A workshop that builds walls from printed clay blocks needs a floor-mounted six-axis robot arm with a ram extruder for wet clay. Between print jobs the same arm lifts moulds and heavy tools, so it must carry far more than the extruder. It stands among clay dust and splashes at 5 to 40 °C, works two shifts, and reaches full speed only in moves of about a second. There must be no blind sector round it. A failed control must not let the arm run past the ends of its two lowest joints. Parts of those stops may be renewed afterwards.

The cable set must be changeable without opening a joint. A 200 x 59 mm spool of line rides on the arm. The control cabinet is separate.

The maker is a general machine builder. It has no machine for curved gear teeth, and tooling for any one part may cost at most €40,000.

| Item | Target or limit |
|---|---|
| Volume | 1,500 a year |
| Payload | 150 kg, centred 240 mm before the flange and 250 mm off its axis |
| Reach to wrist centre | at least 2.1 m |
| Base turn; shoulder swing | full turn; at least 115° |
| Elbow, from stretched | at least 90° up, 130° down |
| Wrist, bare flange | roll and flange ±300°, bend ±105° |
| Speed | lower three axes 90°/s, wrist 135°/s |
| Repeatability at flange | ±0.3 mm |
| Arm mass, without floor plates and extruder | at most 1,250 kg |
| Supply | 400 V three-phase, 7.3 kW mean |
| Tool face | ISO 9409-1-160-6-M10 |
| Foot | eight M24 on 820 mm, in pairs 30° apart |
| Floor | four M24 anchors, 980 x 1,120 mm; plate within 1,300 x 1,400 mm |
| Transport | forks 60 mm thick |
| Clay | 11 bar, 4 cm³/s, 1.4 l a filling |
| Extruder length | at most 1.5 m |
| Works cost of the arm | €30,000 |

---

**What the load asks of each joint**

The payload's centre lies 210 + 240 = 450 mm before the wrist centre and 250 mm off the axis, so 515 mm away. The bend and roll axes must hold 150 x 9.81 x 0.515 = 758 N·m, and the flange axis 150 x 9.81 x 0.25 = 368 N·m.

I take a 1,000 mm link and a 1,000 mm forearm, with the shoulder 410 mm out from the turning axis. The reach is 410 + 1,000 + 1,001 = 2,411 mm. The payload alone then loads the shoulder with 150 x 9.81 x 2.52 = 3,700 N·m. With the arm's own weight I estimate 7,050 N·m at the shoulder and 2,760 N·m at the elbow.

**Carrying 7,050 N·m on a 7.3 kW supply**

Lifting that load at 100°/s takes 7,050 x 1.745 = 12.3 kW. A drive twice as large would cost more and share no parts with the other axes. A counterweight 400 mm behind the shoulder would need about 900 kg to take half the moment, which breaks the mass limit.

A bought gas-spring counterbalancer pulls with 13 to 19 kN on a pin 233 mm from the axis. It helps most with the link level, and pulls slightly the wrong way with it upright. The worst case is therefore a steep link with the forearm held level, where about 3,500 N·m remains. At 100°/s that is 6.1 kW.

**Six drives from two motors**

The three lower axes each have the same type of 5 kW servomotor, the shoulder's with a stronger brake, and base and shoulder also have the same type of reducer. The wrist axes each have the same 2.8 kW type. All reducers are bought cycloidal units, with main bearings that carry the tilting moment.

At 179:1, 24 N·m gives 24 x 179 x 0.84 = 3,600 N·m. Base and shoulder may use all of it, so the shoulder has only 3% in hand. The elbow's smaller reducer is limited to 3,200 N·m against 2,760. Ratios of 107, 117 and 71 give the wrist 950, 1,000 and 580 N·m against 758, 758 and 368. The base lifts nothing; its 8,000 N·m peak is for acceleration.

The 42 N·m brake of base and elbow would hold 42 x 179 = 7,500 N·m at the shoulder. With the gas spring empty that is only 6% above the estimated load, and a brake that holds up a load is usually tested at 1.3 times, which takes 1.3 x 7,050 / 179 = 51.2 N·m. The shoulder's motor therefore has a 55 N·m brake, which holds 55 x 179 = 9,850 N·m, 1.4 times the load. It is drawn 14 mm longer, in free length inside the same case; the motor's maker has to confirm that it fits there. In an emergency stop it can load the reducer with the same 9,850 N·m, more than the 8,000 for acceleration, so the reducer must be checked for such stops before the arm is released. So must the elbow's, which bears 7,000 N·m and can get 7,500.

**Keeping the wrist motors out of the wrist**

Three 13 kg motors at the wrist would sit about 1.24 m further forward than behind the elbow. They would add 39 x 9.81 x 1.24 = 474 N·m and bring the elbow to 3,234 N·m, over its reducer's rating. They therefore stand in a row at the forearm's rear and drive three concentric shafts.

These shafts lie 45 mm above the elbow axis. The elbow motor's 45 mm pinion hub passes under the 35 mm outer tube with 45 − 22.5 − 17.5 = 5 mm to spare.

In the wrist, nested mitre gears turn two drives sideways, and belts under a side cover carry them 225 mm to the bend axis. The shop can't cut curved teeth, so these are straight, milled before hardening and polished after it. They run in oil. At 3,000 rpm the 72 mm gears reach 11 m/s, over the 5 m/s usual for straight teeth, so heat and wear must be worked out.

**A full turn with a stop**

A fixed stop costs the base the width of the stop and its buffers, about 71°, and leaves 289°. A loose ring that the column drags through another 84° gives 373°. The controller's 370° fits inside.

The shoulder has steel blocks and polyurethane buffers. Each buffer takes about 500 J, while a runaway of the base at full reach and load carries an estimated 3.2 kJ. The buffer is then crushed, and steel dowels and pins take the blow. In the aluminium link the dowel's seat would bear about 100,000 / (20 x 20) = 250 MPa, above the casting's yield of about 200. It needs a steel bush or a longer dowel.

**Castings, plate and turned parts**

Base and column are ductile iron. No drive has to lift them, and their stiffness steadies the arm. Link, forearm and wrist castings are A356 aluminium, since iron would weigh 2.6 times as much on the shoulder.

All are sand cast, with machined seats. Weldments would need long fixture work 1,500 times a year. A permanent mould for a metre-long link would not fit the tooling limit.

Flat steel parts are laser-cut. The drum round the base is rolled sheet. Pulleys and bearing cartridges are turned from C45, and gears from 16MnCr5, case-hardened. The long shafts are bought ground shafting with milled splines, because a hob could not run out in them.

**An extruder that fits in 1.5 m**

A 64 mm bore has 3,217 mm². At 11 bar the ram needs 3.5 kN, and a bought 5 kN screw jack with a stepper gives it. A stroke of 495 mm pushes out 1.59 l.

A 50 mm bore would need 713 mm of stroke for 1.4 l. Stroke counts twice in the length, so the extruder would grow from 1,350 to about 1,790 mm. An 80 mm bore would need 5.5 kN, more than the jack has.

The tube is polycarbonate, 6 mm thick. At the stall's 16 bar its hoop stress is 1.6 x 70 / 12 = 9.3 MPa. The eight shoulder screws at each end press their holes with 5,000 / (8 x 8 x 5) = 16 MPa. Polycarbonate yields at about 60 MPa, but creep and cracks at the holes must be tested.

**Cables that come out without opening a joint**

The harness lies as a rolling loop inside the drum, rises through the column and runs in a conduit along the link. It arches loose over the elbow in a soft sleeve and enters the forearm by a split fitting, behind which a smooth eye guides it. Clamps and entries open, and a cord draws the cables through the forearm with their plugs on.

**Order of assembly and service**

Stop ring and drum go on the base, then the column with its reducer. Shoulder reducer, link, counterbalancer and forearm follow. The shaft line is nested on the bench and pushed in from behind, and two belts are hung on it. The wrist is built complete, slid on and screwed home. The outer two wrist motors then slide into their belts and are drawn outward to tension them. Harness, covers and extruder come last.

The extruder's end cap comes off for refilling while the tube stays in place.

**Check against the brief**

- Payload: to be tested. At standstill and in slow moves the shoulder has only 3% in hand, on an estimated load; elbow and wrist have more. At full speed the lower motors give 2,390 N·m without end, so fast loaded moves live on the short peak. The load must be recalculated from weighed parts; if the gas spring then leaves more than 3,600 N·m, the shoulder needs a stronger motor.
- Reach: met, 2,411 mm.
- Ranges: met. Base 370°, shoulder 133°, elbow 148° down and 103° up, where the spool meets the link. Bare wrist ±350°, ±120° and ±350°; the long extruder limits roll and bend.
- Speed: met. 3,000 rpm gives 100°/s on the lower axes and at least 154°/s in the wrist.
- Repeatability: to be tested. Spline play leaves up to 1.7 minutes of arc on the bend axis and on the flange axis, each worth about 0.3 mm at the nozzle, 571 mm off the flange axis. At the flange's centre the bend axis's share is 0.1 mm.
- Mass: estimated at 1,120 kg, to be weighed.
- Supply: 400 V met; mean power to be tested, and short peaks draw more.
- Tool face, foot and anchors: met. The floor plate is 1,100 x 1,240 mm.
- Forks: met, the windows are 76 mm high.
- Clay: filling met, 1.59 l. At 1.5 mm/s the ram moves 4.8 cm³/s; flow at 11 bar is to be tested with clay.
- Extruder length: met, 1,350 mm.
- Runaway: open until the link's dowel seat is strengthened, then to be tested. Buffers, dowels and pins must be renewed afterwards.
- Cable change: met. The stretch over the elbow bends back on itself and is the wearing part.
- Extruder's lead: missed. It hangs free to the floor, where it can trip someone or be caught by the arm. Before the extruder is released, the lead must be led back along the arm and through the base's loop, which the model doesn't have. Still to be worked out are its slack over the three wrist axes, its holders, and room for its 5.7 mm in the loop's clamps, which already squeeze a 34 mm bundle.
- Spool: met, on a bracket on the forearm.
- Dust, splashes, 5 to 40 °C and two-shift life: the arm's seals and gaskets are in place, to be tested. The extruder motor's terminals lie open and need a cover. The life of reducers, gears, belts and most bearings isn't worked out yet.
- Volume and tooling: sand patterns and laser cutting suit 1,500 a year; tooling is not costed.
- Works cost: not costed. Shared motors and reducers, the gas spring and sand castings serve it.

design.py (build123d, millimetres) builds the pieces and their assembly, and ends with product, the parts list, where each made piece names the folder of its shop programs. Its other words: bodies: what moves as one, the first standing still; joins: how the copies of a body hold; joints: a tree, each at 0 in the pose drawn; stops: copies that meet at the end of a range; loops: pins that close a linkage; couples: gears, screws, belts and cables; followers: pushed along until they touch; cables: drawn only; order: each copy with the way it comes from, and how far; show: about six seconds of the product at work; stands: false if it is held, hung or bolted down; mounted: what a wall, door or bench holds; pushed: stays until it is moved on; yearly: how many are made in a year; spec: the ratings, loads, sizes and flows of such a product; drives: what moves each axis; tools: tool points with their payload; harnesses: wires and cables with their ends, holds and runs, cut to length. Part 1 of 6:

FILE: design.py
"""Six-axis industrial robot of the 150 kg class, with a clay ram extruder.

Each link has its own frame: X forward or along the link, Y to the robot's left, Z up."""
import math
from bisect import bisect
from collections import defaultdict, namedtuple
from functools import cache
from itertools import accumulate

from build123d import *


# ---------------------------------------------------------------- axes and pose
A2_OUT, A2_UP = 410, 865
LINK_LENGTH, ELBOW_RISE, FOREARM_LENGTH, FLANGE_OUT = 1000, 45, 1000, 210
TURN, LEAN, ELBOW, ROLL, BEND, SPIN = -91.3, 51, 123.5, -33, -75.2, 9.4
RANGES = {"A1": (-275, 95), "A2": (-3, 130), "A3": (-120, 148), "A4": (-350, 350), "A5": (-120, 120), "A6": (-350, 350)}  # A1: 185 each way from -Y; A2: above level

# ---------------------------------------------------------------- shop sizes
DRAFT, STOCK, LEAD_IN = 1.5, 4, 0.5
PITCH = {3: 0.5, 4: 0.7, 5: 0.8, 6: 1, 8: 1.25, 10: 1.5, 12: 1.75, 16: 2, 20: 2.5, 24: 3}
CLEAR = {3: 3.4, 4: 4.5, 5: 5.5, 6: 6.6, 8: 9, 10: 11, 12: 13.5, 16: 17.5, 20: 22, 24: 26}
TAP_DRILL = {3: 2.5, 4: 3.3, 5: 4.2, 6: 5, 8: 6.8, 10: 8.5, 12: 10.2, 16: 14, 20: 17.5, 24: 21}
SUNK_HEADS = {4: (8.96, 2.48, 2.5), 16: (33.6, 8.8, 10)}  # ISO 10642: head, height, key
DRILL_POINT, JIG_DRILL_POINT = 140, 118
PRESS, RING_FIT = 0.04, 0.012  # interference of a hub, and of a bearing's one tight ring
SLIP, SLIDE_FIT = 0.05, 0.02  # play of a pilot in its seat; and of a keyed hub, or of a bearing's other ring
WIDE_SLIP, ROOT_SLIP = 0.1, 0.12  # play of the pilots from 300 across, and of the wrist root's
PIN_FIT, DOWEL = 0.03, (12, 40, 22)  # a pin's hole is reamed so much under or over size; the joints' dowels: diameter, length, seat
OIL_PORT, SMALL_PORT = (16, 1.5, 10), (10, 1, 8)  # DIN 906 plugs: thread, pitch, length

# ---------------------------------------------------------------- foundation, base and drum
FLOOR_PLATE, ANCHORS = (1100, 1240, 20), (490, 560)
BASE_PLATE, BASE_PLATE_OUT = (650, 195, 25), 432.5
BASE_PLATE_BOLTS = [(-292, -425), (-98, -497), (98, -497), (292, -425)]
FOOT_Z = FLOOR_PLATE[2] + BASE_PLATE[2]
FOOT_PCD, FOOT_ANGLES = 820, [90 * k + a for k in range(4) for a in (-15, 15)]
FOOT_RING, FOOT_RING_Z = (385, 424), (8, 26)
FOOT_BLOCK, FOOT_OUT, FOOT_PAD, FOOT_TOP = 310, 430, 37, 104
FOOT_POCKET_TOP = 80  # the front and the back block are hollow up to a roof, which carries the trough from flank to flank
TROUGH_R, TROUGH_Z, TROUGH_RIM = 365, 120, 150
CONE_R, CONE_WALL, CONE_TOP, CONE_PLATE = (235, 172), 20, 365, 35
DRUM_PLAY, DRUM_T, DRUM_Z, BAND_Z = 0.2, 2, (108, 484), (432, 465)
DRUM_R = TROUGH_R + DRUM_PLAY + DRUM_T
DRUM_SCREWS, DRUM_SCREW_Z = [45 * k for k in range(8) if k != 2], 116
DRUM_GAP, HATCH_HALF, HATCH_R = 41, 49, DRUM_R + DRUM_T  # half angles of the service opening at the back and of its hatch
HATCH_SCREWS, HATCH_SCREW_Z = (45, 135), (290, 465)
LOOP_R = 305  # the harness loop inside the drum
STOP_RING, STOP_NOSE, ANVIL_T, SLIDE_RING = (161, 204, 12), (264, 10), 20, 2  # A1's trailing stop; its nose's reach and half angle
STOP_ANGLE, STOP_SWING, STOP_PIN, STOP_PIN_R, STOP_PIN_ANGLE = 81, 42, (20, 80, 67), 182.5, 75  # its two pins: diameter, length, seat
NOTCH_BAR, NOTCH_BAR_ANGLE = (16, 110, 10), 37
# A1's notch bar is welded to a post that stands clear of the drum, screwed and pinned to a lug of the base: its width at the foot and at the top, its thickness
NOTCH_POST, POST_R, POST_Z, POST_LUG_TOP, DRUM_NOTCH = (44, 26, 10), 371, (104, 476), 154, (4, 158)
POST_SCREWS, POST_PINS, POST_PIN = [(-10, 116), (10, 141)], [(12, 114), (-12, 144)], (6, 24, 14)

# ---------------------------------------------------------------- column
SKIRT_R, SKIRT_FRONT, SKIRT_Z = 455, 425, (495, 509)
SHOULDER_R, SHOULDER_Y, SHOULDER_WALL, RIB = 285, (-120, 142), 16, 13
WEB_Y = (-12, 8)
STOP_ROOM = (268, 271)  # the radii of the shoulder's cast bore, at its floor and at its mouth
A1_FACE, A1_MOTOR_Z, A2_FACE, A2_MOTOR_Y, A2_MOTOR_TURN = 480, 605, -20, 105, 12
WELL, WELL_RIB = (232, 216), (55, 165)
BALANCER_PIVOT, BALANCER_PIN, BALANCER_Y, EYE_WIDTH = (-440, 793), (-60, 225), -235, 60
HOSE_BLOCK, HOSE_BLOCK_AT, HOSE_BLOCK_TAPER, HOSE_COLLAR = (88, 96, 70), (246, -323), 4, (100, 112, 20)
HOSE_RIDGE_END, HOSE_RIDGE_RISE = (249, -265, 598), 55
HOOD_R, HOOD_FROM, HOOD_END, HOOD_Z, HOOD_HEIGHT, HOOD_WALL = (252, 358), 203, 195, 523, 58, 5
HOOD_SCREWS = [(-145, -311), (40, -343)]
BOX_X, BOX_Y, BOX_Z = (-420, -275), (-24, -100), (535, 725)

# ---------------------------------------------------------------- link arm
LINK_SLICES = [(-131, 172, 153, 169), (-200, 167, 146, 167), (-270, 158, 133, 165), (-335, 143, 113, 160), (-396, 118, 88, 146)]  # y, radius at A2, half width at the waist, radius at A3
LINK_INNER, LINK_ELBOW_INNER, LINK_OUTER = -135, -197, -392
ELBOW_NECK_R, ELBOW_NECK_Y = 155, -175  # the hub steps down to the diameter of the A3 reducer's case
LINK_FLOORS, CHANNEL_FLOOR, CHANNEL_HALF, RECESS_R = (-170, -258), -320, 70, 143
LINK_WALL, LINK_RIB = 17, 13
LINK_CLAMPS, LINK_PLATE, LINK_PLATE_X = (300, 740), (130, 176, 6), 345

# ---------------------------------------------------------------- forearm
FOREARM_ROWS = [(-200, -150, 305, -70, 70, 3, 0), (-130, -150, 292, -88, 88, 2.8, 0), (-30, -150, 260, -110, 110, 2.6, 0), (60, -142, 233, -122, 122, 2.5, 0),
                (140, -120, 213, -125, 125, 2.4, 0), (300, -80, 182, -121, 121, 2.15, 0), (420, -71, 164, -116, 116, 2, 0), (488, -70, 160, -115, 115, 2, 0)]
FOREARM_WALL, FOREARM_END, FOREARM_BACK = 14, 485, -240
A3_FACE, A3_MOTOR_Y, A3_MOTOR_TURN = -70, 70, 23
MOTOR_PITCH = 165
BELT_HOUSING_FRONT, BELT_HOUSING_HALF, HORN_TOP = -160, 82, 365
HORN_ROWS = [(145, -245, -160, 7), (190, -244, -152, 16), (235, -244.5, -140, 30), (280, -243, -140, 40), (325, -232, -150, 42), (369, -216, -156, 40)]  # the belt housing runs on as the horn: z, back, front, radius of the front corners
HORN_HOLE, HORN_HOLE_D = Vector(-146, 0, 328), 20
TOP_PAD, PORT, PORT_D = (300, 225), (305, 47), 66
CABLE_EXIT, CABLE_EXIT_D = Vector(-120, -48, 240), 46
WRIST_ROOT_D, A4_FACE = 230, 615
REEL, REEL_AT = (200, 59), (300, -146, 195)

# ---------------------------------------------------------------- wrist, from its centre
FORK_ROWS = [(-331, -94, 94, -94, 94, 2, 0), (-290, -95, 95, -95, 95, 2, 0), (-250, -96, 98, -94, 94, 2.1, 0), (-200, -98, 112, -90, 90, 2.4, 0), (-150, -100, 137, -79, 79, 3, 0),
             (-100, -102, 154, -75, 75, 4, 0), (-50, -102, 156, -76, 76, 5, 0), (-10, -102, 153, -76, 76, 5, 0)]
FORK_BACK, CROTCH, CHEEKS, CHEEK_OUT, CHEEK_R = -328, -176, (-73, 126), 157, 92
CROSS_X = -225  # the mitre gears' apex
CASE_HALF, CASE_BACK, CASE_FACE, COVER_DEPTH, GASKET, GASKET_SQUEEZED = 80, -296, -112, 40, 1, 0.8
ROLLER, ROLLER_OFFSET, ROLLER_THROW, ROLLER_FACE, ROLLER_POST = (32, 20), 19, 5, -92, 25  # the wrist belts' tension rollers
COVER_SCREWS = [(x, s * z) for x, z in ((-274, 50), (-228, 69), (-157, 69), (-86, 69), (-15, 69), (49, 49)) for s in (1, -1)] + [(69, 0)]
SWING_R, SWING_SIDE, A5_FACE, A6_FACE = 107, -68, 75, 150

# ---------------------------------------------------------------- bought drive units
Reducer = namedtuple("Reducer", "flange body nose pilot spigot bearing case_screw case_spots out_screw out_spots out_depth shaft dowel", defaults=[()])
Motor = namedtuple("Motor", "flange corner pilot pcd screw body cap length shaft key centre brake", defaults=[34])  # brake: its length


def ring(pcd, angles):
    """Points on a circle: at the given angles, or so many evenly spaced."""
    angles = [360 * k / angles for k in range(angles)] if isinstance(angles, int) else angles
    return [(pcd / 2 * math.cos(math.radians(a)), pcd / 2 * math.sin(math.radians(a))) for a in angles]


CLUSTERS = ring(216, [120 * k + a for k in range(3) for a in (-21, -7, 7, 21)]) + ring(166, [120 * k + a for k in range(3) for a in (-9, 9)])
# flange, body, nose: (diameter, end) from the mounting face; pilot, spigot: (diameter, length); bearing: bore, outside, width
MAIN_REDUCER = Reducer((490, 60), (410, 100), (320, 115), (400, 5), (160, 5), (320, 376, 24), 16, ring(452, 20), 16, ring(210, 16), 32, 70, ring(184, [11.25]))
ELBOW_REDUCER = Reducer((356, 22), (308, 103), (260, 160), (300, 5), (120, 5), (240, 284, 22), 12, ring(334, 16), 12, CLUSTERS, 26, 64, ring(200, [60]))
ROLL_REDUCER = Reducer((230, 20), (190, 55), (158, 57), (180, 60), (116, 4), (154, 172, 18), 10, ring(210, [9 + 18 * k for k in range(20)]), 8, ring(136, 12), 0, 52)
BEND_REDUCER = Reducer((214, 17), (178, 34), (176, 51), (150, 30), (40, -8), (118, 140, 13), 8, ring(196, 12), 10, ring(130, 12), 15, 30, ring(84, [180]))
SPIN_REDUCER = Reducer((196, 14), (164, 26), (146, 40), (122, 34), (80, 4), (92, 112, 12), 8, ring(180, [15 + 30 * k for k in range(12)]), 8, ring(122, [15 + 30 * k for k in range(12)]), 12, 32)
MAIN_MOTOR = Motor(192, 244, 180, 215, 12, (170, 178), 138, 235, (32, 58), (10, 8, 36), (12, 28))  # IEC 60072 flange 215, DIN 332 centre thread
SHOULDER_MOTOR = MAIN_MOTOR._replace(brake=48)  # its brake holds 1.4 times A2's load with the counterbalancer empty
WRIST_MOTOR = Motor(155, 192, 130, 165, 10, (138, 155), 120, 205, (24, 40), (8, 7, 28), (8, 19))  # IEC 60072 flange 165, DIN 332 centre thread
RATIOS = {"A1": 179, "A2": 179, "A3": 179, "A4": 107, "A5": 117, "A6": 71}
HOSE_D, BUNDLE_D, CLAMP, CLAMP_PITCH = 47.2, 33, (30, 86, 66), 66  # bores that squeeze the 47.8 conduit and the 34 bundle; clamps to DIN 3015-1, group 6
# A buffer: diameter at foot and tip, height, stud. Squeezed to half, it bears about 55 kN and takes 500 J; the drives' peaks press it with 33 kN at most.
# A runaway at full speed, reach and load (3.2 kJ on A1, 2.1 on A2) crushes it, with about 150 and 100 kN. Each block's dowel takes that in shear, at 480 MPa of the 800 that it bears,
# and A1's two pins press ring and seats with 450 and 340 MPa. The arm is caught, and buffers, dowels and pins are renewed.
BUFFER, BUFFER_R, STOP_INSIDE, STOP_SPOTS = (50, 42, 40, 12), 239.5, 207, ring(452, [-9, 9])  # the blocks of A1 and A2 span two of the reducer's screws
STOP_DOWEL, STOP_DOWEL_R = (20, 45, 25), 226  # between a block's two screws: diameter, length, seat in the block
A1_BLOCK, A2_BLOCKS = 9, (171, -45)  # their angles on its flange
ELBOW_STOP_R, ELBOW_STOP_Y, ELBOW_STOPS, ELBOW_LUG_Y = 225, -141, ((-10, -1), (38, 1)), (-80, -166)  # A3's two lugs on the forearm: angle, and the way that each looks
WRIST_WEB, WRIST_STOP = (-116, 26), (-144, 12)  # the web in the fork's crotch: its edge and half thickness; where A5's buffers stand on it
# An axis is at its zero where the pin of its gauge cartridge, pushed in by the dial gauge, sinks deepest into the notch across the joint.
GAUGE_REACH, GAUGE_ARM, GAUGE_ARM_T, GAUGE_ARM_SPOTS, NOTCH = (26, 38), 40, 10, [(0, -8), (0, 8)], 2
GAUGE_DOWEL, GAUGE_DOWEL_SPOTS, GAUGE_PLAY = (4, 16, 7), [(0, -17), (0, 17)], 0.01  # a round and a diamond dowel bring a refitted arm's pin back within 0.02

X, Y, Z = Vector(1, 0, 0), Vector(0, 1, 0), Vector(0, 0, 1)
STANDING = (Align.CENTER, Align.CENTER, Align.MIN)


def on(at, way, x=None):
    """A place whose z points the given way."""
    return Plane(at, x_dir=x or (Z if abs(Vector(way).X) > 0.9 else X - Vector(way) * Vector(way).X), z_dir=way).location


def toward(angle, second=Y):
    """The unit vector at this angle from X toward a second axis."""
    return X * math.cos(math.radians(angle)) + second * math.sin(math.radians(angle))


def spots(place, pattern, z=0):
    return [(place * Pos(u, v, z)).position for u, v in pattern]


def centre(place, z):
    return (place * Pos(0, 0, z)).position


FOOT = Pos(0, 0, FOOT_Z)
COLUMN = FOOT * Rot(0, 0, TURN)
LINK = COLUMN * Pos(A2_OUT, 0, A2_UP) * Rot(0, -LEAN, 0)
ARM = LINK * Pos(LINK_LENGTH, 0, 0) * Rot(0, ELBOW, 0)
FORK = ARM * Pos(FOREARM_LENGTH, 0, ELBOW_RISE) * Rot(ROLL, 0, 0)
SWING = FORK * Rot(0, BEND, 0)
TOOL = SWING * Pos(FLANGE_OUT, 0, 0) * Rot(SPIN, 0, 0)

# Where each reducer's mounting face lies: in the link that holds its case, and in the link that holds its carrier.
A1_CASE = A1_CARRIER = on((0, 0, A1_FACE), -Z)
A2_CASE, A2_CARRIER = on((A2_OUT, A2_FACE, A2_UP), -Y), on((0, A2_FACE, 0), -Y)
A3_CASE, A3_CARRIER = on((0, A3_FACE, 0), -Y), on((LINK_LENGTH, A3_FACE, 0), -Y)
A4_CASE, A4_CARRIER = on((A4_FACE, 0, ELBOW_RISE), X), on((A4_FACE - FOREARM_LENGTH, 0, 0), X)
A5_CASE = A5_CARRIER = on((0, A5_FACE, 0), Y)
A6_CASE, A6_CARRIER = on((A6_FACE, 0, 0), X), on((A6_FACE - FLANGE_OUT, 0, 0), X)
# Motor faces: z along the shaft, x toward the sockets.
MOTOR_SEATS = {"A1": on((0, 0, A1_MOTOR_Z), -Z, -Y), "A2": on((A2_OUT, A2_MOTOR_Y, A2_UP), -Y, toward(180 - A2_MOTOR_TURN, Z)), "A3": on((0, A3_MOTOR_Y, 0), -Y, toward(90 + A3_MOTOR_TURN, Z)),
               **{axis: on((FOREARM_BACK, 0, ELBOW_RISE + k * MOTOR_PITCH), X, Y) for axis, k in (("A4", -1), ("A5", 0), ("A6", 1))}}
# Bearing cartridges: z from the mitre gears' apex outward.
CARTRIDGES = {"neck": on((CROSS_X, 0, 0), -X, -Y), "cross": on((CROSS_X, 0, 0), -Y, -X), "pivot": on((0, 0, 0), -Y, X)}
CARTRIDGE_D, CARTRIDGE_FLANGE, CARTRIDGE_Z, CARTRIDGE_SPOTS = 85, 114, (44, 84, 91), ring(100, 4)
NOSE_SEAT, NOSE_CARTRIDGE_Z, NOSE_SPOTS = on((0, 0, 0), X, -Y), (44, 106, 111), ring(100, [45, 135, 225, 315])  # the fourth, in the swing housing's neck
SHIM = 0.5  # every shim is drawn at its middle thickness, and picked in steps of 0.1
SPINDLE_BEARING, SPINDLE_END, SPINDLE_ROOM = (15, 35, 11), -53, 2  # 6202, in the fork's wall beyond the neck's apex, and the room for its spring


# ================================================================ features
Seat = namedtuple("Seat", "points way d height cored mouth", defaults=[0, 0])  # a round face or bore, from its floor outward; a fit has a lead-in at its mouth
Drilling = namedtuple("Drilling", "points way d depth thread pitch reamed point", defaults=[0, 0, False, DRILL_POINT])  # from its mouth inward
Slot = namedtuple("Slot", "points way d height")  # round-ended between two points of its floor
Flat = namedtuple("Flat", "points way length width height")  # a faced pad about a point


def fitted(point, way, d, depth, cored=0):
    """A bore that fits something, in a machined face."""
    return Seat([point], way, d, depth, cored, depth)


def tapped(points, way, d, thread, pitch=0):
    """Tapped holes, drilled three pitches deeper than the thread."""
    return Drilling(points, way, d, thread + 3 * (pitch or PITCH[d]), thread, pitch or PITCH[d])


def pin_seats(pin, points, way, point=DRILL_POINT):
    d, _, seat = pin
    return Drilling(points, way, d - PIN_FIT, seat + 2, reamed=True, point=point)


def ports(places, depth, size=OIL_PORT):
    """Holes that are tapped for a taper plug each."""
    d, pitch, length = size
    return [Drilling([place.position], Plane(place).z_dir, d, depth, length + 4, pitch) for place in places]


def threads_at(places, d, thread, pattern=((0, 0),)):
    return [tapped(spots(place, pattern), Plane(place).z_dir, d, thread) for place in places]


def gauge_arm_holes(place, point=DRILL_POINT):
    return [*threads_at([place], 6, 13, GAUGE_ARM_SPOTS), pin_seats(GAUGE_DOWEL, spots(place, GAUGE_DOWEL_SPOTS), Plane(place).z_dir, point)]


def core_drill(hole):
    return hole.d if not hole.thread else TAP_DRILL[hole.d] if hole.pitch == PITCH.get(hole.d) else hole.d - hole.pitch


def turned(profile, place=Location(), radius=0, corners=()):
    """A solid of revolution about z from (r, z) corners; the listed corners are rounded."""
    with BuildPart() as solid:
        with BuildSketch(Plane.XZ) as half:
            Polygon(*profile, align=None)
            if radius:
                fillet([v for v in half.vertices() if any(math.dist((v.X, v.Y), profile[k]) < 1e-4 for k in corners)], radius)
        revolve(axis=Axis.Z)
    return solid.solid().moved(place)


def rod(d, start, end, place=Location()):
    return Solid.make_cylinder(d / 2, abs(end - start), Plane.XY.offset(min(start, end))).moved(place)


def block(x, y, z):
    """A box between two values on each axis."""
    return Solid.make_box(*(abs(b - a) for a, b in (x, y, z)), Plane((min(x), min(y), min(z))))


def outline(corners, radius=0):
    """A face from corners (u, v) or (u, v, own radius)."""
    clockwise = sum(a[0] * b[1] - a[1] * b[0] for a, b in zip(corners, [*corners[1:], corners[0]])) < 0
    with BuildSketch() as sketch:
        Polygon(*[c[:2] for c in corners[::-1 if clockwise else 1]], align=None)
        for corner in corners:
            if r := corner[2] if len(corner) > 2 else radius:
                fillet(sketch.vertices().sort_by_distance((*corner[:2], 0))[0], r)
    return sketch.face()


def oblong(u, v, radius):
    return outline([(u[0], v[0]), (u[1], v[0]), (u[1], v[1]), (u[0], v[1])], radius)


def wedge(near, far, half_angle, more=0, radius=0):
    """From x = near to far, with flanks that point at the origin, or lie so much further out."""
    return outline([(x, s * (x * math.tan(math.radians(half_angle)) + more)) for x, s in ((near, -1), (far, -1), (far, 1), (near, 1))], radius)


def drafted(face, start, end, plane=Plane.XY, draft=DRAFT, edge=0):
    """A prism on an outline that narrows from start to end along the plane's normal; edge rounds its far end."""
    prism = Solid.extrude_taper(face, Z * abs(end - start), draft)
    if edge:
        prism = prism.fillet(edge, prism.faces().sort_by(Axis.Z)[-1].edges())
    return (prism if end > start else prism.mirror(Plane.XY)).moved(plane.offset(start).location)


def sideways(face, y0, y1, **more):
    """The same along Y, for an outline in X and Z."""
    return drafted(face, -y0, -y1, Plane.XZ, **more)


def ridged(x, half, z, radii):
    """An outline from above, between two values of x, whose back and front fall off to both sides of the parting at y = 0."""
    (back, front), fall = x, half * math.tan(math.radians(DRAFT))
    return outline([(back + fall, -half, radii[0]), (front - fall, -half, radii[1]), (front, 0), (front - fall, half, radii[1]), (back + fall, half, radii[0]), (back, 0)]).moved(Pos(0, 0, z))


def blended(body, boss, radius):
    """A body with a boss, and a fillet round its foot."""
    with BuildPart() as both:
        add([body, boss])
        fillet(new_edges(body, boss, combined=both.part), radius)
    return both.part


def roof(ridge, way, pull, draft=DRAFT):
    """What lies beyond a face that looks along way and falls off to both sides of the parting."""
    fall = 300 * math.tan(math.radians(draft))
    plane = Plane(ridge, x_dir=pull, z_dir=pull.cross(way)).offset(-400)
    return Solid.extrude(plane * outline([(-300, -fall), (0, 0), (300, -fall), (300, 30), (-300, 30)]), plane.z_dir * 800)


def cutters(cuts):
    """The solids that seats, holes, slots and flats take away."""
    solids = []
    for cut in cuts:
        points = cut.points
        if isinstance(cut, Slot):
            a, b = map(Vector, points)
            with BuildSketch(Plane((a + b) / 2, x_dir=b - a, z_dir=cut.way)) as slot:
                SlotCenterToCenter((b - a).length, cut.d)
            solids.append(Solid.extrude(slot.sketch.face(), cut.way * cut.height))
            continue
        if isinstance(cut, Seat):
            r = cut.d / 2
            cutter = turned([(0, 0), (r, 0), (r, cut.mouth - LEAD_IN), (r + LEAD_IN, cut.mouth), (0, cut.mouth)]) if cut.mouth else rod(cut.d, 0, cut.height)
        elif isinstance(cut, Flat):
            cutter = block((-cut.length / 2, cut.length / 2), (-cut.width / 2, cut.width / 2), (0, cut.height))
        else:
            r = core_drill(cut) / 2
            wall = [(r, -cut.thread), (cut.d / 2, -cut.thread)] if cut.thread else []
            cutter = turned([(0, 0), (0, -cut.depth - r / math.tan(math.radians(cut.point / 2))), (r, -cut.depth), *wall, (cut.d / 2, 0)])
        solids += [cutter.moved(on(point, cut.way)) for point in points]
    return solids


def section_at(x, y0, y1, z0, z1, n, mid, slope):
    """The outline across X at x: y0 to y1 wide at height mid, z0 to z1 high. n: 2 an ellipse, 3 full, 6 nearly square; (above, below) if they differ. Both halves lean in from mid by slope, the draft."""
    y, half, edges = (y0 + y1) / 2, (y1 - y0) / 2, []
    for high, power in zip((z1 - mid, z0 - mid), n if isinstance(n, tuple) else (n, n)):
        lean = min(slope * abs(high), 0.6 * half)
        turns = [k * math.pi / 400 for k in range(401)]
        rise = [abs(math.sin(t)) ** (2 / power) if 0 < k < 400 else 0 for k, t in enumerate(turns)]
        fine = [Vector(x, y + (half - lean * r) * math.copysign(abs(math.cos(t)) ** (2 / power), math.cos(t)), mid + high * r) for t, r in zip(turns, rise)]
        run = [0, *accumulate((b - a).length for a, b in zip(fine, fine[1:]))]
        spots = [(bisect(run, s := run[-1] * k / 12) - 1, s) for k in range(1, 12)]
        points = [fine[0], *(fine[i] + (fine[i + 1] - fine[i]) * ((s - run[i]) / (run[i + 1] - run[i])) for i, s in spots), fine[-1]]
        ways = [Vector(0, -lean, way * high).normalized() * (run[-1] / 12) for way in (1, -1)]
        edges.append(Edge.make_spline(points, ways, parameters=list(range(13)), scale=False))
    return Wire(edges)


def even(rows):
    """Rows at even steps, on curves that pass through the given ones and never overshoot them: a loft through uneven sections bulges."""
    flat = [(*r[:5], *(r[5] if isinstance(r[5], tuple) else (r[5], r[5])), r[6]) for r in rows]
    steps = [math.hypot(b[0] - a[0], max(abs(v - u) for u, v in zip(a[1:5], b[1:5]))) for a, b in zip(flat, flat[1:])]
    rates = [[(v - u) / h for u, v in zip(a, b)] for a, b, h in zip(flat, flat[1:], steps)]
    slopes = [rates[0], *([2 * p * q / (p + q) if p * q > 0 else 0 for p, q in zip(a, b)] for a, b in zip(rates, rates[1:])), rates[-1]]
    out, count = [], 16
    for i in range(count):
        s, k = i * sum(steps) / (count - 1), 0
        while k < len(steps) - 1 and s > steps[k]:
            s, k = s - steps[k], k + 1
        t, h = s / steps[k], steps[k]
        r = [(1 + 2 * t) * (1 - t) ** 2 * a + t * (1 - t) ** 2 * h * p + t * t * (3 - 2 * t) * b + t * t * (t - 1) * h * q for a, b, p, q in zip(flat[k], flat[k + 1], slopes[k], slopes[k + 1])]
        out.append((*r[:5], (r[5], r[6]), r[7]))
    return out


def flowing(rows, wall=0, at=Plane.XY):
    """A smooth solid along X through rows (x, y0, y1, z0, z1, n, mid); with a wall, the room inside it."""
    rows = [(x, y0 + wall, y1 - wall, z0 + wall, z1 - wall, n, mid) for x, y0, y1, z0, z1, n, mid in rows]
    return Solid.make_loft([at * section_at(*row, math.tan(math.radians(DRAFT))) for row in even(rows)])


# ================================================================ base
@cache
def base_outside():
    """The foot ring with its four blocks, the cable trough and the cone."""
    with BuildSketch() as pad:
        Circle(FOOT_OUT + 16)
        add(oblong((300, FOOT_OUT), (-FOOT_BLOCK / 2, FOOT_BLOCK / 2), 0), mode=Mode.INTERSECT)
        fillet(pad.vertices(), 8)
    towers = [outline([(300, -150), (352, -150), (376, -76, 26), *nose, (376, 76, 26), (352, 150), (300, 150)], 7) for nose in ([], [(423, -62), (423, 62)])]
    low, high = FOOT_RING_Z
    with BuildPart() as base:
        add(turned([(0, low), (FOOT_RING[1], low), (FOOT_RING[1] - 1, high), (TROUGH_R + 4, high), (TROUGH_R, FOOT_TOP), (TROUGH_R - 1, TROUGH_RIM), (TROUGH_R - 8, TROUGH_RIM), (TROUGH_R - 16, TROUGH_Z),
                    (CONE_R[0], TROUGH_Z), (CONE_R[1], CONE_TOP + STOCK), (0, CONE_TOP + STOCK)], radius=5, corners=(2, 7, 8)))
        with PolarLocations(0, 4):
            add([drafted(pad.face(), low, FOOT_PAD + 2, edge=4), drafted(pad.face(), low, -STOCK)])
        add([drafted(towers[k % 2], high, FOOT_TOP - 3, edge=5).moved(Rot(0, 0, 90 * k)) for k in range(4)])
        add(turned([(0, -5), (46, -5), (44, 8), (0, 8)], Pos(BASE_CLAMP.position - Z * STOCK)))
        add([turned([(0, -165), (25, -165), (21, STOCK - 1), (0, STOCK - 1)], Pos(p)) for p in BASE_STOPS])
        add(drafted(oblong((POST_R - 21, POST_R + STOCK + 3), (-25, 25), 5), high, POST_LUG_TOP), rotation=(0, 0, NOTCH_BAR_ANGLE))
        add(turned([(0, -45), (22, -45), (20, 3), (0, 3)], Pos(DRAIN_PAD)))
    return base.part


@cache
def base_core():
    """The room under trough and cone, open to the four fork-lift windows."""
    under, roof = FOOT_TOP - 2, CONE_TOP - CONE_PLATE - STOCK
    foot = lambda nose, end: drafted(outline([(316, -160), (460, -160), (460, 160), (316, 160), (345, 58), *nose, (345, -58)], 8), under + 1, end)
    with BuildPart() as core:
        add(turned([(0, -40), (FOOT_RING[0] - 2, -40), (FOOT_RING[0], FOOT_RING_Z[0]), (FOOT_RING[0] - 3, under), (CONE_R[0] - CONE_WALL + 4, under), (CONE_R[1] - CONE_WALL + 10, roof),
                    (76, roof), (74, CONE_TOP + 40), (0, CONE_TOP + 40)], radius=10, corners=(4, 5)))
        for k, nose in enumerate([[], [(392, 38), (392, -38)]] * 2):
            add([foot(nose, -41), foot([], FOOT_POCKET_TOP)], rotation=(0, 0, 90 * k), mode=Mode.SUBTRACT)
    return core.part


BASE_CLAMP = on(toward(48) * (LOOP_R - 8) + Z * (TROUGH_Z + STOCK), Z, toward(48 + 90))
POST_SEAT = on(toward(NOTCH_BAR_ANGLE) * POST_R, toward(NOTCH_BAR_ANGLE), toward(NOTCH_BAR_ANGLE + 90))
BASE_STOPS = spots(Pos(0, 0, CONE_TOP), ring(2 * STOP_PIN_R, [STOP_ANGLE - STOP_PIN_ANGLE, STOP_ANGLE + STOP_PIN_ANGLE]))
EARTH_STUDS = [Vector(x, 419, 78) for x in (-16, 16)]
# A1's oil hose stays above the fork-lift windows: it leaves the cone at the back, crosses the trough where the harness loop never comes, and ends under the connector box
DRAIN_ANGLE, DRAIN_R, DRAIN_Z, DRAIN_HOLES = 90, (40, 340, 386), 153, (36, 26)  # its port, clip and cap; the clip's pad; its holes in cone and hatch
DRAIN_HOSE, DRAIN_LEVEL = (18, 10), DRAIN_Z + 11.8  # outside and bore; its middle
DRAIN_CLIP = on(toward(DRAIN_ANGLE) * DRAIN_R[1] + toward(DRAIN_ANGLE + 90) * 17 + Z * DRAIN_Z, Z, toward(DRAIN_ANGLE + 90))
DRAIN_PAD = (DRAIN_CLIP * Pos(-8, 0)).position
CLAMP_SPOTS = [(0, -CLAMP_PITCH / 2), (0, CLAMP_PITCH / 2)]
FOOT_BOLTS = spots(Pos(0, 0, FOOT_PAD), ring(FOOT_PCD, FOOT_ANGLES))
BASE_DRAINS = Drilling(spots(Pos(0, 0, TROUGH_Z), ring(560, [22.5 + 45 * k for k in range(8)])), Z, 6, 22)  # they also hold it on the mill
BASE_CUTS = [
    *[Flat([toward(90 * k) * 370], -Z, *((130, 330), (330, 130))[k % 2], STOCK + 1) for k in range(4)],
    Seat([(0, 0, CONE_TOP - CONE_PLATE)], -Z, 244, STOCK + 1, 148),
    Seat(FOOT_BOLTS, Z, 48, 3),
    Drilling([p - Z * FOOT_PAD for p in FOOT_BOLTS], -Z, CLEAR[24], FOOT_PAD + 1),
    Drilling(spots(Pos(), ring(FOOT_PCD, [-6, 174])), -Z, 20, FOOT_PAD + 3),  # for the locating pins of a machine frame
    Seat([(0, 0, CONE_TOP)], Z, 2 * CONE_R[1] + 10, STOCK + 1, 144),
    fitted((0, 0, CONE_TOP - 7), Z, MAIN_REDUCER.spigot[0], 7, 144),
    Drilling(spots(A1_CARRIER, MAIN_REDUCER.out_spots, MAIN_REDUCER.nose[1]), Z, CLEAR[16], CONE_PLATE + 1),
    pin_seats(DOWEL, spots(A1_CARRIER, MAIN_REDUCER.dowel, MAIN_REDUCER.nose[1]), Z),
    Seat(BASE_STOPS, Z, 48, STOCK + 1),
    pin_seats(STOP_PIN, BASE_STOPS, Z),
    Seat([DRAIN_PAD], Z, 46, STOCK),
    *threads_at([DRAIN_CLIP], 6, 11),
    Slot([p + Vector(0.9 * p.X, 12, -14) for p in EARTH_STUDS], Z, 24, 40),
    tapped(EARTH_STUDS, Y, 8, 15),
    Slot(spots(POST_SEAT, [(u, POST_Z[0] - STOCK) for u in (-24, 24)], 11), Z, 22, POST_LUG_TOP - POST_Z[0] + STOCK + 1),
    *[cut for spot, depth in zip(POST_SCREWS, (18, 23)) for cut in threads_at([POST_SEAT], 8, depth, [spot])],
    pin_seats(POST_PIN, spots(POST_SEAT, POST_PINS), toward(NOTCH_BAR_ANGLE), JIG_DRILL_POINT),
    Seat([BASE_CLAMP.position], Z, 96, STOCK + 1),
    tapped(spots(BASE_CLAMP, CLAMP_SPOTS), Z, 6, 25),
    *[tapped([toward(a) * TROUGH_R + Z * DRUM_SCREW_Z], toward(a), 6, 19) for a in DRUM_SCREWS],
]


def drain_core():
    return rod(DRAIN_HOLES[0], CONE_R[1], CONE_R[0] + 10, on(Z * DRAIN_LEVEL, toward(DRAIN_ANGLE)))


def make_base():
    with BuildPart() as base:
        add(base_outside())
        add([base_core(), drain_core()], mode=Mode.SUBTRACT)
        add(cutters([BASE_DRAINS, *BASE_CUTS]), mode=Mode.SUBTRACT)
    return base.part


# ================================================================ column
SHOULDER = on((A2_OUT, 0, A2_UP), Y)


def shoulder_outline(inset, tail):
    """The column from the side: the round housing, its sloping front and, on the motor's side, its back."""
    r = SHOULDER_R - inset
    rim = lambda angle: (A2_OUT + r * math.cos(math.radians(angle)), A2_UP + r * math.sin(math.radians(angle)))
    foot = 500 + 1.7 * inset
    front = (rim(-52)[0] - (rim(-52)[1] - foot) / math.tan(math.radians(38)), foot)
    with BuildSketch() as side:
        with BuildLine():
            if tail:
                knee = (rim(131)[0] - (rim(131)[1] - 722 + inset) / math.tan(math.radians(41)), 722 - inset)
                ThreePointArc(rim(-52), rim(40), rim(131))
                Polyline(rim(131), knee, (-262 + inset, knee[1]), (-262 + inset, foot), front, rim(-52))
            else:
                ThreePointArc(rim(-52), rim(90), rim(258))
                Polyline(rim(258), (rim(258)[0], foot), front, rim(-52))
        make_face()
    return side.face()


@cache
def column_outside():
    with BuildSketch() as pockets:
        add(shoulder_outline(SHOULDER_WALL, True))
        with Locations((A2_OUT, A2_UP)):
            Circle(126, mode=Mode.SUBTRACT)
            for angle in (0, 45, 90, 135, 270, 315):
                with Locations(Rot(0, 0, angle)):
                    Rectangle(400, RIB, align=(Align.MIN, Align.CENTER), mode=Mode.SUBTRACT)
        with Locations((WELL_RIB[0], 700)):
            Rectangle(RIB, 600, mode=Mode.SUBTRACT)
        with Locations((-125, 620)):
            Rectangle(330, RIB, rotation=-54, mode=Mode.SUBTRACT)
        fillet(pockets.vertices().filter_by(lambda v: abs(math.dist((v.X, v.Y), (A2_OUT, A2_UP)) - SHOULDER_R + SHOULDER_WALL) > 0.01
                                            or round(math.degrees(math.atan2(v.Y - A2_UP, v.X - A2_OUT))) not in (-52, 131)), 9)
    px, pz = BALANCER_PIVOT
    beam = outline([(-135, 700), (-135, 746), (px, pz + 22), (px, pz - 24)], 12)
    fin = outline([(-250, 505), (-250, 745), (px + 5, pz), (px + 5, 505)], 6)
    hose_x, hose_y, hose_z = HOSE_RIDGE_END
    hose_ridge = oblong((-22, 22), (-52, 52), 10).moved(Pos(hose_x, hose_z) * Rot(0, 0, HOSE_RIDGE_RISE))
    hose_rib = oblong((hose_x - 12, hose_x + 20), (495, hose_z), 9)
    lug = lambda angle, face: face.moved(Pos(A2_OUT, A2_UP) * Rot(0, 0, angle))
    housing = joined([sideways(shoulder_outline(0, True), 0, SHOULDER_Y[1], edge=4), sideways(shoulder_outline(0, True), 0, WEB_Y[0]), sideways(shoulder_outline(0, False), 0, SHOULDER_Y[0], edge=4)])
    upper_lug = joined([sideways(lug(49, oblong((SHOULDER_R - 24, SHOULDER_R + 28), (-19, 19), 12)), 0, y, edge=9) for y in (-80, 78)])
    lower_lug = turned([(0, -92), (17, -92), (20, 0), (18, 50), (6, 80), (0, 80)], on(SHOULDER.position + toward(-31, Z) * (SHOULDER_R + 4), Y), 8, (1, 3, 4))
    with BuildPart() as column:
        add(blended(blended(housing, upper_lug, 8), lower_lug, 6))
        add([sideways(face, SHOULDER_Y[1] + 1, WEB_Y[1], edge=5) for face in pockets.faces()], mode=Mode.SUBTRACT)
        inner = SHOULDER_R - SHOULDER_WALL
        add(turned([(0, A2_MOTOR_Y + STOCK), (130, A2_MOTOR_Y + STOCK), (inner + 1, SHOULDER_Y[1] - 18), (inner + 2, SHOULDER_Y[1] + 2), (0, SHOULDER_Y[1] + 2)], SHOULDER), mode=Mode.SUBTRACT)
        add(turned([(0, WEB_Y[0] + 1), (STOP_ROOM[0], WEB_Y[0] + 1), (STOP_ROOM[1], SHOULDER_Y[0] - 1), (0, SHOULDER_Y[0] - 1)], SHOULDER, 6, [1]), mode=Mode.SUBTRACT)
        add(sideways(outline([(368, 522), (403, 522), (480, 582), (368, 580)], 9), SHOULDER_Y[0] - 1, WEB_Y[0] + 1), mode=Mode.SUBTRACT)
        add(turned([(196, A2_FACE - STOCK), (247, A2_FACE - STOCK), (249, 0), (245, 22), (207, 22), (194, 0)], SHOULDER))  # the reducer's screw ring
        # skirt, and the mound that carries the A1 motor
        skirt = turned([(0, 480), (SKIRT_R, SKIRT_Z[0]), (SKIRT_R, SKIRT_Z[1]), (372, SKIRT_Z[1] + 3), (360, SKIRT_Z[1] + 9), (238, 522), (155, A1_MOTOR_Z + STOCK), (0, A1_MOTOR_Z + 9)], radius=5, corners=(1, 2, 5, 6))
        add(skirt & Solid.extrude(outline([(-500, -500), (SKIRT_FRONT - 13, -500), (SKIRT_FRONT, 0), (SKIRT_FRONT - 13, 500), (-500, 500)]), Z * 700))
        # the walls of the A1 motor's well
        add([sideways(oblong((WELL_RIB[0] - 11, WELL_RIB[0] + 11), (500, 800), 5), 0, WELL_RIB[1]), sideways(oblong((-142, 142), (590, 668), 8), 0, WELL[1] / 2 + 20)])
        add(sideways(oblong((WELL[0] / 2, WELL[0] / 2 + 24), (600, 1000), 0), 0, 130) & Solid.extrude(Plane.YZ * outline([(-1, 590), (115, 590), (38, 750), (38, 985), (-1, 985)]), X * 200))
        # counterbalancer bracket, conduit ridge, lugs and pads
        add([sideways(beam, 0, -140, edge=6), sideways(beam, 0, 20, edge=6), sideways(fin, 0, WEB_Y[0] - 4), sideways(fin, 0, WEB_Y[1])])
        add(turned([(0, PIVOT_FACE - 3), (40, PIVOT_FACE - 3), (46, 0), (45, 26), (0, 26)], on((px, 0, pz), Y)))
        add([turned([(0, 0), (15, 0), (14, 3 - BOX_Y[0]), (0, 3 - BOX_Y[0])], on((p.X, 0, p.Z), -Y)) for p in BOX_SCREWS])
        add([sideways(hose_ridge, 0, hose_y, draft=1), sideways(hose_rib, 0, hose_y + 12, draft=1), sideways(lug(239, oblong((SHOULDER_R - 10, SHOULDER_R + 24), (-48, 48), 4)), 0, SHOULDER_Y[0] + 6)])
        for y in (-30, 120):
            add(sideways(lug(90, oblong((SHOULDER_R - 14, SHOULDER_R + 7), (-30, 30), 5)), 0, y))
        add(sideways(lug(90 + A2_GAUGE_ANGLE, oblong((SHOULDER_R - 12, SHOULDER_R + 6), (-26, 26), 5)), 0, A2_GAUGE_ARM.position.Y - 3))  # the A2 gauge's pad
        add(sideways(oblong((-296, -200), (704, 728), 6), 0, SHOULDER_Y[1] + 4))
    return column.part


def harness_slot(inset=0):
    return drafted(oblong((LOOP_R - 36 + inset, LOOP_R + 34 - inset), (inset - 90, 90 - inset), 28 - inset), 550, 460).moved(Rot(0, 0, SLOT_ANGLE))


@cache
def column_cores():
    """The A1 gear room with the motor's well above it, the A2 gear room, the harness slot and the pivot's hole"""
    with BuildPart() as well:
        add(drafted(oblong((-WELL[0] / 2 - 8, WELL[0] / 2 + 8), (-WELL[1] / 2 - 8, WELL[1] / 2 + 8), 30), 1060, A1_MOTOR_Z + STOCK, draft=1))
        add(turned([(0, 440), (196, 440), (195, 533), (150, A1_MOTOR_Z - 32), (25, A1_MOTOR_Z - 32), (24, A1_MOTOR_Z + 20), (0, A1_MOTOR_Z + 20)], radius=10, corners=(2, 3)))
    shoulder = turned([(0, -50), (98, -50), (99, 0), (96, A2_MOTOR_Y - 30), (25, A2_MOTOR_Y - 30), (24, A2_MOTOR_Y + 40), (0, A2_MOTOR_Y + 40)], SHOULDER, 10, [3])
    return [well.solid(), shoulder, harness_slot(), rod(36, PIVOT_FACE - 40, 60, on((BALANCER_PIVOT[0], 0, BALANCER_PIVOT[1]), Y))]


PIVOT_FACE, PIVOT_BACK = BALANCER_Y + EYE_WIDTH / 2 + 8, 24
BOX_SCREWS = [Vector(x, BOX_Y[0], z) for x in (BOX_X[0] + 40, BOX_X[1] - 40) for z in (BOX_Z[0] + 45, BOX_Z[1] - 45)]
SLOT_ANGLE = 226
SKIRT_CLAMP = on(toward(SLOT_ANGLE - 26) * LOOP_R + Z * 493, -Z, toward(SLOT_ANGLE + 64))
HOSE_SEAT = Pos(*HOSE_BLOCK_AT, SKIRT_Z[1])
HOSE_BLOCK_SPOTS = [(x, y) for x in (23, -23) for y in (-33, 33)]
# A1's filler, whose drain is in its carrier; A2's filler, 90 above its axis, and its drain. Each is filled by measure, and leaves a third of the room to air
OIL_PLUGS = [on(toward(262) * 176 + Z * 574, Z), *[on(SHOULDER.position + toward(a, Z) * 183 + Y * WEB_Y[1], Y) for a in (150, 260)]]
A1_GAUGE, A2_GAUGE_R, A2_GAUGE_ANGLE = Pos(toward(NOTCH_BAR_ANGLE + 120) * (POST_R + NOTCH_POST[2] + NOTCH_BAR[2] / 2) + Z * SKIRT_Z[1]), 319, 27  # zeroed 30 degrees right of the front, with the link arm upright
A2_GAUGE_ARM = on(SHOULDER.position + toward(90 + A2_GAUGE_ANGLE, Z) * (A2_GAUGE_R - GAUGE_ARM) + Y * (LINK_INNER + GAUGE_REACH[0] + 1), -Y, toward(90 + A2_GAUGE_ANGLE, Z))
SEAL, SEAL_DEPTH, A3_SEAL_Y = (45, 62, 8), 6, -34  # DIN 3760. A3's sits in the wall behind the reducer, so that the forearm's hollow stays dry


def motor_seat_cuts(place, face_d, sealed=True):
    """Face, pilot and four threads for a large motor; and a shaft seal's seat, if oil stands behind this wall."""
    way, at = -Plane(place).z_dir, lambda depth: centre(place, depth)
    return [Seat([at(0)], way, face_d, STOCK + 1, 46), fitted(at(5), way, MAIN_MOTOR.pilot, 5, 46), *[fitted(at(SEAL_DEPTH + SEAL[2]), way, SEAL[1], SEAL[2] + 1, 46)] * sealed,
            tapped(spots(place, ring(MAIN_MOTOR.pcd, [45, 135, 225, 315])), way, 12, 21)]


def reducer_seat_cuts(place, unit, cored, thread):
    way = Plane(place).z_dir
    return [Seat([place.position], way, unit.flange[0] + 10, STOCK + 1, cored), fitted(centre(place, -unit.pilot[1] - 1), way, unit.pilot[0], unit.pilot[1] + 1, cored),
            tapped(spots(place, unit.case_spots), way, unit.case_screw, thread)]


SKIRT_FIXTURE_HOLES = Drilling(spots(Pos(0, 0, 522), ring(680, [70, 130, 250, 290])), Z, 6, 35)
WEB_FIXTURE_HOLES = Drilling([*[SHOULDER.position + toward(a, Z) * 257 + Y * 16 for a in (-68, -22, 22, 68, 112, 158)], *[(sum(BOX_X) / 2, 16, z) for z in (560, 720)]], Y, 6, 36)

COLUMN_CUTS = [
    *reducer_seat_cuts(A1_CASE, MAIN_REDUCER, 384, 28),
    Seat([SKIRT_CLAMP.position], -Z, 96, 7),
    tapped(spots(SKIRT_CLAMP, CLAMP_SPOTS), -Z, 6, 17),
    *[Slot([(s * 88, -68, A1_MOTOR_Z), (s * 88, 68, A1_MOTOR_Z)], Z, 24, STOCK + 1) for s in (1, -1)],
    *[Slot([(-68, s * 88, A1_MOTOR_Z), (68, s * 88, A1_MOTOR_Z)], Z, 24, STOCK + 1) for s in (1, -1)],
    Seat(spots(MOTOR_SEATS["A1"], ring(210, [45, 135, 225, 315])), Z, 52, STOCK + 1),
    *motor_seat_cuts(MOTOR_SEATS["A1"], 196),
    *reducer_seat_cuts(A2_CASE, MAIN_REDUCER, 384, 28),
    *motor_seat_cuts(MOTOR_SEATS["A2"], 256),
    Seat([(BALANCER_PIVOT[0], PIVOT_FACE, BALANCER_PIVOT[1])], -Y, 90, 4, 34),
    fitted((BALANCER_PIVOT[0], PIVOT_FACE + 52, BALANCER_PIVOT[1]), -Y, 45, 52, 34),
    Seat([(BALANCER_PIVOT[0], PIVOT_BACK, BALANCER_PIVOT[1])], Y, 70, 3, 34),
    Seat(spots(HOSE_SEAT, [(-20, 0), (20, 0)]), Z, HOSE_BLOCK[1] + 2, 13),
    tapped(spots(HOSE_SEAT, HOSE_BLOCK_SPOTS), Z, 6, 22),
    Seat(BOX_SCREWS, -Y, 34, 4),
    tapped(BOX_SCREWS, -Y, 6, 14),
    Seat(spots(Pos(0, 0, HOOD_Z), HOOD_SCREWS), Z, 28, 3),
    tapped(spots(Pos(0, 0, HOOD_Z), HOOD_SCREWS), Z, 6, 16),
    Seat([A1_GAUGE.position], Z, 26, 6),
    tapped([A1_GAUGE.position], Z, 12, 19, 1),
    Seat([A2_GAUGE_ARM.position], -Y, 54, 13),
    *gauge_arm_holes(A2_GAUGE_ARM, JIG_DRILL_POINT),
    Seat([OIL_PLUGS[0].position], Z, 26, 32),
    *ports(OIL_PLUGS[:1], 62),
    *ports(OIL_PLUGS[1:], 21),
    *[tapped([SHOULDER.position + toward(a, Z) * r + Y * y], -Y, 10, 20) for a, r, y in ((49, SHOULDER_R + 11, -80), (-31, SHOULDER_R + 4, -95))],
]


@cache
def column_casting():
    with BuildPart() as column:
        add(column_outside())
        add(turned([(190, A1_FACE - STOCK), (247, A1_FACE - STOCK), (249, 495), (190, 495)]))  # the A1 reducer's screw ring
        add([turned([(0, -12), (13, -12), (12, 2), (0, 2)], Pos(*p, HOOD_Z)) for p in HOOD_SCREWS])
    return column.part


def make_column():
    with BuildPart() as column:
        add(column_casting())
        add(column_cores(), mode=Mode.SUBTRACT)
        add(cutters([SKIRT_FIXTURE_HOLES, WEB_FIXTURE_HOLES, *COLUMN_CUTS]), mode=Mode.SUBTRACT)
    return column.part


def hood_outline(inset=0):
    """The cable cover from above: round the skirt over the harness slot, then straight to the conduit's block."""
    inner, outer = HOOD_R[0] + inset, HOOD_R[1] - inset
    rear = lambda r: toward(HOOD_FROM + math.degrees(math.asin(inset / r))) * r
    with BuildSketch() as plan:
        with BuildLine():
            ThreePointArc(rear(outer), toward(SLOT_ANGLE) * outer, (0, -outer))
            Polyline((0, -outer), (HOOD_END + inset, -outer), (HOOD_END + inset, -inner), (0, -inner))
            ThreePointArc((0, -inner), toward(SLOT_ANGLE) * inner, rear(inner))
            Line(rear(inner), rear(outer))
        make_face()
        fillet(plan.vertices().sort_by(Axis.X)[:2], 24 - inset)
    return plan.face()


def hood_solid(inset=0, height=HOOD_HEIGHT, taper=DRAFT):
    with BuildPart() as hood:
        extrude(hood_outline(inset), height - inset, dir=Z)
        draft(hood.faces().filter_by(Axis.Z, reverse=True), Plane.XY, taper)
        fillet(hood.faces().sort_by(Axis.Z)[-1].edges().sort_by(Axis.X)[:-1], 8 - inset)
    return hood.part


def hood_core():
    """Its room, open at the front and toward the column."""
    with BuildPart() as core:
        add(hood_solid(HOOD_WALL))
        add(drafted(oblong((-185, HOOD_END + 20), (-HOOD_R[0] - 20, -150), 6), 0, HOOD_HEIGHT - HOOD_WALL))
        add([turned([(0, 0), (11, 0), (12, HOOD_HEIGHT), (0, HOOD_HEIGHT)], Pos(*p)) for p in HOOD_SCREWS], mode=Mode.SUBTRACT)
    return core.part


HOOD_GRIP = HOOD_HEIGHT - 1.5
HOOD_CUTS = [Seat(spots(Pos(), HOOD_SCREWS, HOOD_GRIP), Z, 13, 2), Drilling(spots(Pos(), HOOD_SCREWS, HOOD_GRIP), Z, CLEAR[6], HOOD_GRIP + 1)]


def make_cable_cover():
    with BuildPart() as cover:
        add(hood_solid())
        add(hood_core(), mode=Mode.SUBTRACT)
        add(cutters(HOOD_CUTS), mode=Mode.SUBTRACT)
    return cover.part


# ================================================================ link arm
def link_slice(y, low, waist, high):
    """The link's outline at one depth: two hubs and hollow flanks."""
    lean = math.radians(4 + (low + high - 2 * waist) / 9)
    a, b = (Vector(x + s * r * math.sin(lean), y, r * math.cos(lean)) for x, s, r in ((0, 1, low), (LINK_LENGTH, -1, high)))
    flip = lambda p: Vector(p.X, p.Y, -p.Z)
    flank, ways = [a, Vector(LINK_LENGTH / 2, y, waist), b], [Vector(math.cos(lean), 0, s * math.sin(lean)) for s in (-1, 1)]
    return Wire([Edge.make_spline(flank, ways), Edge.make_three_point_arc(b, (LINK_LENGTH + high, y, 0), flip(b)),
                 Edge.make_spline([flip(p) for p in flank[::-1]], [-flip(w) for w in ways[::-1]]), Edge.make_three_point_arc(flip(a), (-low, y, 0), a)])


def elbow_pads():
    """The small pad on the hub's neck, and the A3 gauge's pad on the link's back."""
    pads = ((ELBOW_MARK_ANGLE, oblong((150, 166), (-14, 14), 3), LINK_ELBOW_INNER - 3), (A3_GAUGE_ANGLE, oblong((150, ELBOW_PAD_R + STOCK + 2), (-26, 26), 4), ELBOW_PAD_Y))
    return [sideways(face.moved(Pos(LINK_LENGTH, 0) * Rot(0, 0, angle)), LINK_INNER + STOCK, end) for angle, face, end in pads]


@cache
def link_outside():
    """The two flanks with the conduit's channel between them, and the counterbalancer's lug."""
    with BuildSketch(Plane.XY.offset(-300)) as edge_view:
        with BuildLine():
            Spline((-180, -196), (0, -290), (150, -372), (280, LINK_OUTER), tangents=[(1, -0.45), (1, 0)])
            Line((280, LINK_OUTER), (740, LINK_OUTER))
            Spline((740, LINK_OUTER), (870, -379), (1000, -340), (1180, -280), tangents=[(1, 0), (1, 0.3)])
            Polyline((1180, -280), (1180, -100), (-180, -100), (-180, -196))
        make_face()
    with BuildSketch() as channel:
        add(outline([(0, -125), (250, -CHANNEL_HALF, 200), (760, -CHANNEL_HALF, 200), (LINK_LENGTH - 30, -135), (LINK_LENGTH - 30, 135), (760, CHANNEL_HALF, 200), (250, CHANNEL_HALF, 200), (0, 125)]))
    px, pz = BALANCER_PIN
    lug = outline([(-150, 60), (px - 42, pz + 45, 44), (px + 34, pz + 58, 44), (110, 100)])
    with BuildPart() as link:
        add(Solid.make_loft([link_slice(*s) for s in LINK_SLICES]))
        extrude(edge_view.sketch, amount=600, dir=Z, mode=Mode.INTERSECT)
        add(sideways(lug, LINK_INNER + STOCK, PIVOT_FACE + 14, edge=5))
        add(turned([(0, 150), (41, 150), (39, 3 - PIVOT_FACE), (0, 3 - PIVOT_FACE)], on((px, 0, pz), -Y)))
        add(sideways(outline([(155, -26), (198, 0, 9), (155, 26)]).moved(Rot(0, 0, 244)), LINK_INNER + STOCK, -200))  # the pointer on the lower hub
        add(elbow_pads())
        add(sideways(channel.face(), LINK_OUTER - 2, CHANNEL_FLOOR - 2), mode=Mode.SUBTRACT)
        for x, floor in zip((0, LINK_LENGTH), LINK_FLOORS):
            add(turned([(0, -floor - 8), (58, -floor - 8), (62, 3 - floor), (RECESS_R - 2, 3 - floor), (RECESS_R + 3, 400), (0, 400)], on((x, 0, 0), -Y), 4, (1, 3)), mode=Mode.SUBTRACT)
        add([turned([(0, -CHANNEL_FLOOR), (20, -CHANNEL_FLOOR), (18, 3 - LINK_OUTER), (0, 3 - LINK_OUTER)], on((p.X, 0, p.Z), -Y)) for p in LINK_PLATE_SCREWS])
    return link.part


def link_lug():
    """What A3's buffers meet."""
    return sideways(wedge(ELBOW_STOP_R - 24, ELBOW_STOP_R + 24, 10, 3, 7).moved(Pos(LINK_LENGTH, 0) * Rot(0, 0, 180)), CHANNEL_FLOOR + 8, ELBOW_STOP_Y + 16, draft=1)


@cache
def link_core():
    """What the inner side lacks: its slope toward the elbow, the pockets between its cross ribs, and the room for the A3 carrier."""
    with BuildPart() as pockets:
        add(Solid.make_loft([link_slice(y + 8, *(r - LINK_WALL for r in sizes)) for y, *sizes in LINK_SLICES]))
        add(block((0, LINK_LENGTH), (-120, CHANNEL_FLOOR + 16), (-200, 200)), mode=Mode.INTERSECT)
        for x in (0, LINK_LENGTH):
            add(turned([(0, 100), (158, 100), (164, 330), (0, 330)], on((x, 0, 0), -Y)), mode=Mode.SUBTRACT)
        for x, angle in ((400, 38), (400, -38), (700, 52), (700, -52)):
            rib = outline([(-LINK_RIB / 2, -110), (LINK_RIB / 2, -110), (LINK_RIB / 2 + 4, -330), (-LINK_RIB / 2 - 4, -330)])
            add(Solid.extrude(rib, Z * 600).moved(Pos(x, 0, 0) * Rot(0, 90 - angle, 0) * Pos(0, 0, -300)), mode=Mode.SUBTRACT)
        # Two cross walls lead the stops' blows into the flanks
        add([sideways(oblong((x - 12, x + 12), (-200, 200), 0), -330, -110, draft=1) for x in (STOP_SPOTS[0][0], LINK_LENGTH - ELBOW_STOP_R)], mode=Mode.SUBTRACT)
        add([turned([(0, 100), (17, 100), (21, 330), (0, 330)], on((x, 0, z), -Y)) for x, z in STOP_SPOTS], mode=Mode.SUBTRACT)
        add(turned([(0, 100), (21, 100), (25, 330), (0, 330)], on(X * STOP_DOWEL_R, -Y)), mode=Mode.SUBTRACT)
    with BuildPart() as neck:
        add(turned([(0, -ELBOW_NECK_Y), (ELBOW_NECK_R, -ELBOW_NECK_Y), (ELBOW_NECK_R + 1, -LINK_ELBOW_INNER - 4), (ELBOW_NECK_R + 10, 1 - LINK_ELBOW_INNER), (0, 1 - LINK_ELBOW_INNER)], on(X * LINK_LENGTH, -Y), 5, [2]))
        add(elbow_pads())
        add(block((800, 1200), (ELBOW_NECK_Y, -100), (-200, 200)), mode=Mode.SUBTRACT)
    with BuildPart() as core:
        slope = outline([(140, LINK_INNER + STOCK), (270, LINK_INNER + STOCK), (800, LINK_ELBOW_INNER), (1200, LINK_ELBOW_INNER), (1200, -100), (140, -100)])
        add(Solid.extrude(slope, Z * 400).moved(Pos(0, 0, -200)))
        add(neck.part, mode=Mode.SUBTRACT)
        add(pockets.part)
        add(turned([(0, 150), (143, 150), (141, ELBOW_FACE - 3), (0, ELBOW_FACE - 3)], on((LINK_LENGTH, 0, 0), -Y), 4, [2]))
        add(link_lug(), mode=Mode.SUBTRACT)
    return core.part


ELBOW_FACE, ELBOW_GAP = ELBOW_REDUCER.nose[1] - A3_FACE, 4  # the hub's rim is milled, so far from the A3 reducer's case
LINK_STOP, ELBOW_PAD_R, ELBOW_PAD_Y, PIN_RECESS = on((0, LINK_INNER, 0), Y), 171, -216, 13
ELBOW_MARK_ANGLE, A3_GAUGE_ANGLE = -3, 90  # from the link's tip toward its back
A3_GAUGE_ARM = on(X * LINK_LENGTH + toward(A3_GAUGE_ANGLE, Z) * ELBOW_PAD_R + Y * (ELBOW_PAD_Y + 13), toward(A3_GAUGE_ANGLE, Z), Y)
LINK_PLATE_SCREWS = [Vector(LINK_PLATE_X + u * 48, LINK_OUTER - 1, v * 68) for u in (-1, 1) for v in (-1, 1)]
LINK_CLAMP_SEATS = [on((x, CHANNEL_FLOOR, 0), -Y) for x in LINK_CLAMPS]
LINK_FIXTURE_HOLES = Drilling([(x, CHANNEL_FLOOR - 3, z) for x, z in ((400, 36), (400, -36), (550, 0), (812, 62), (185, 0))], -Y, 6, 24)
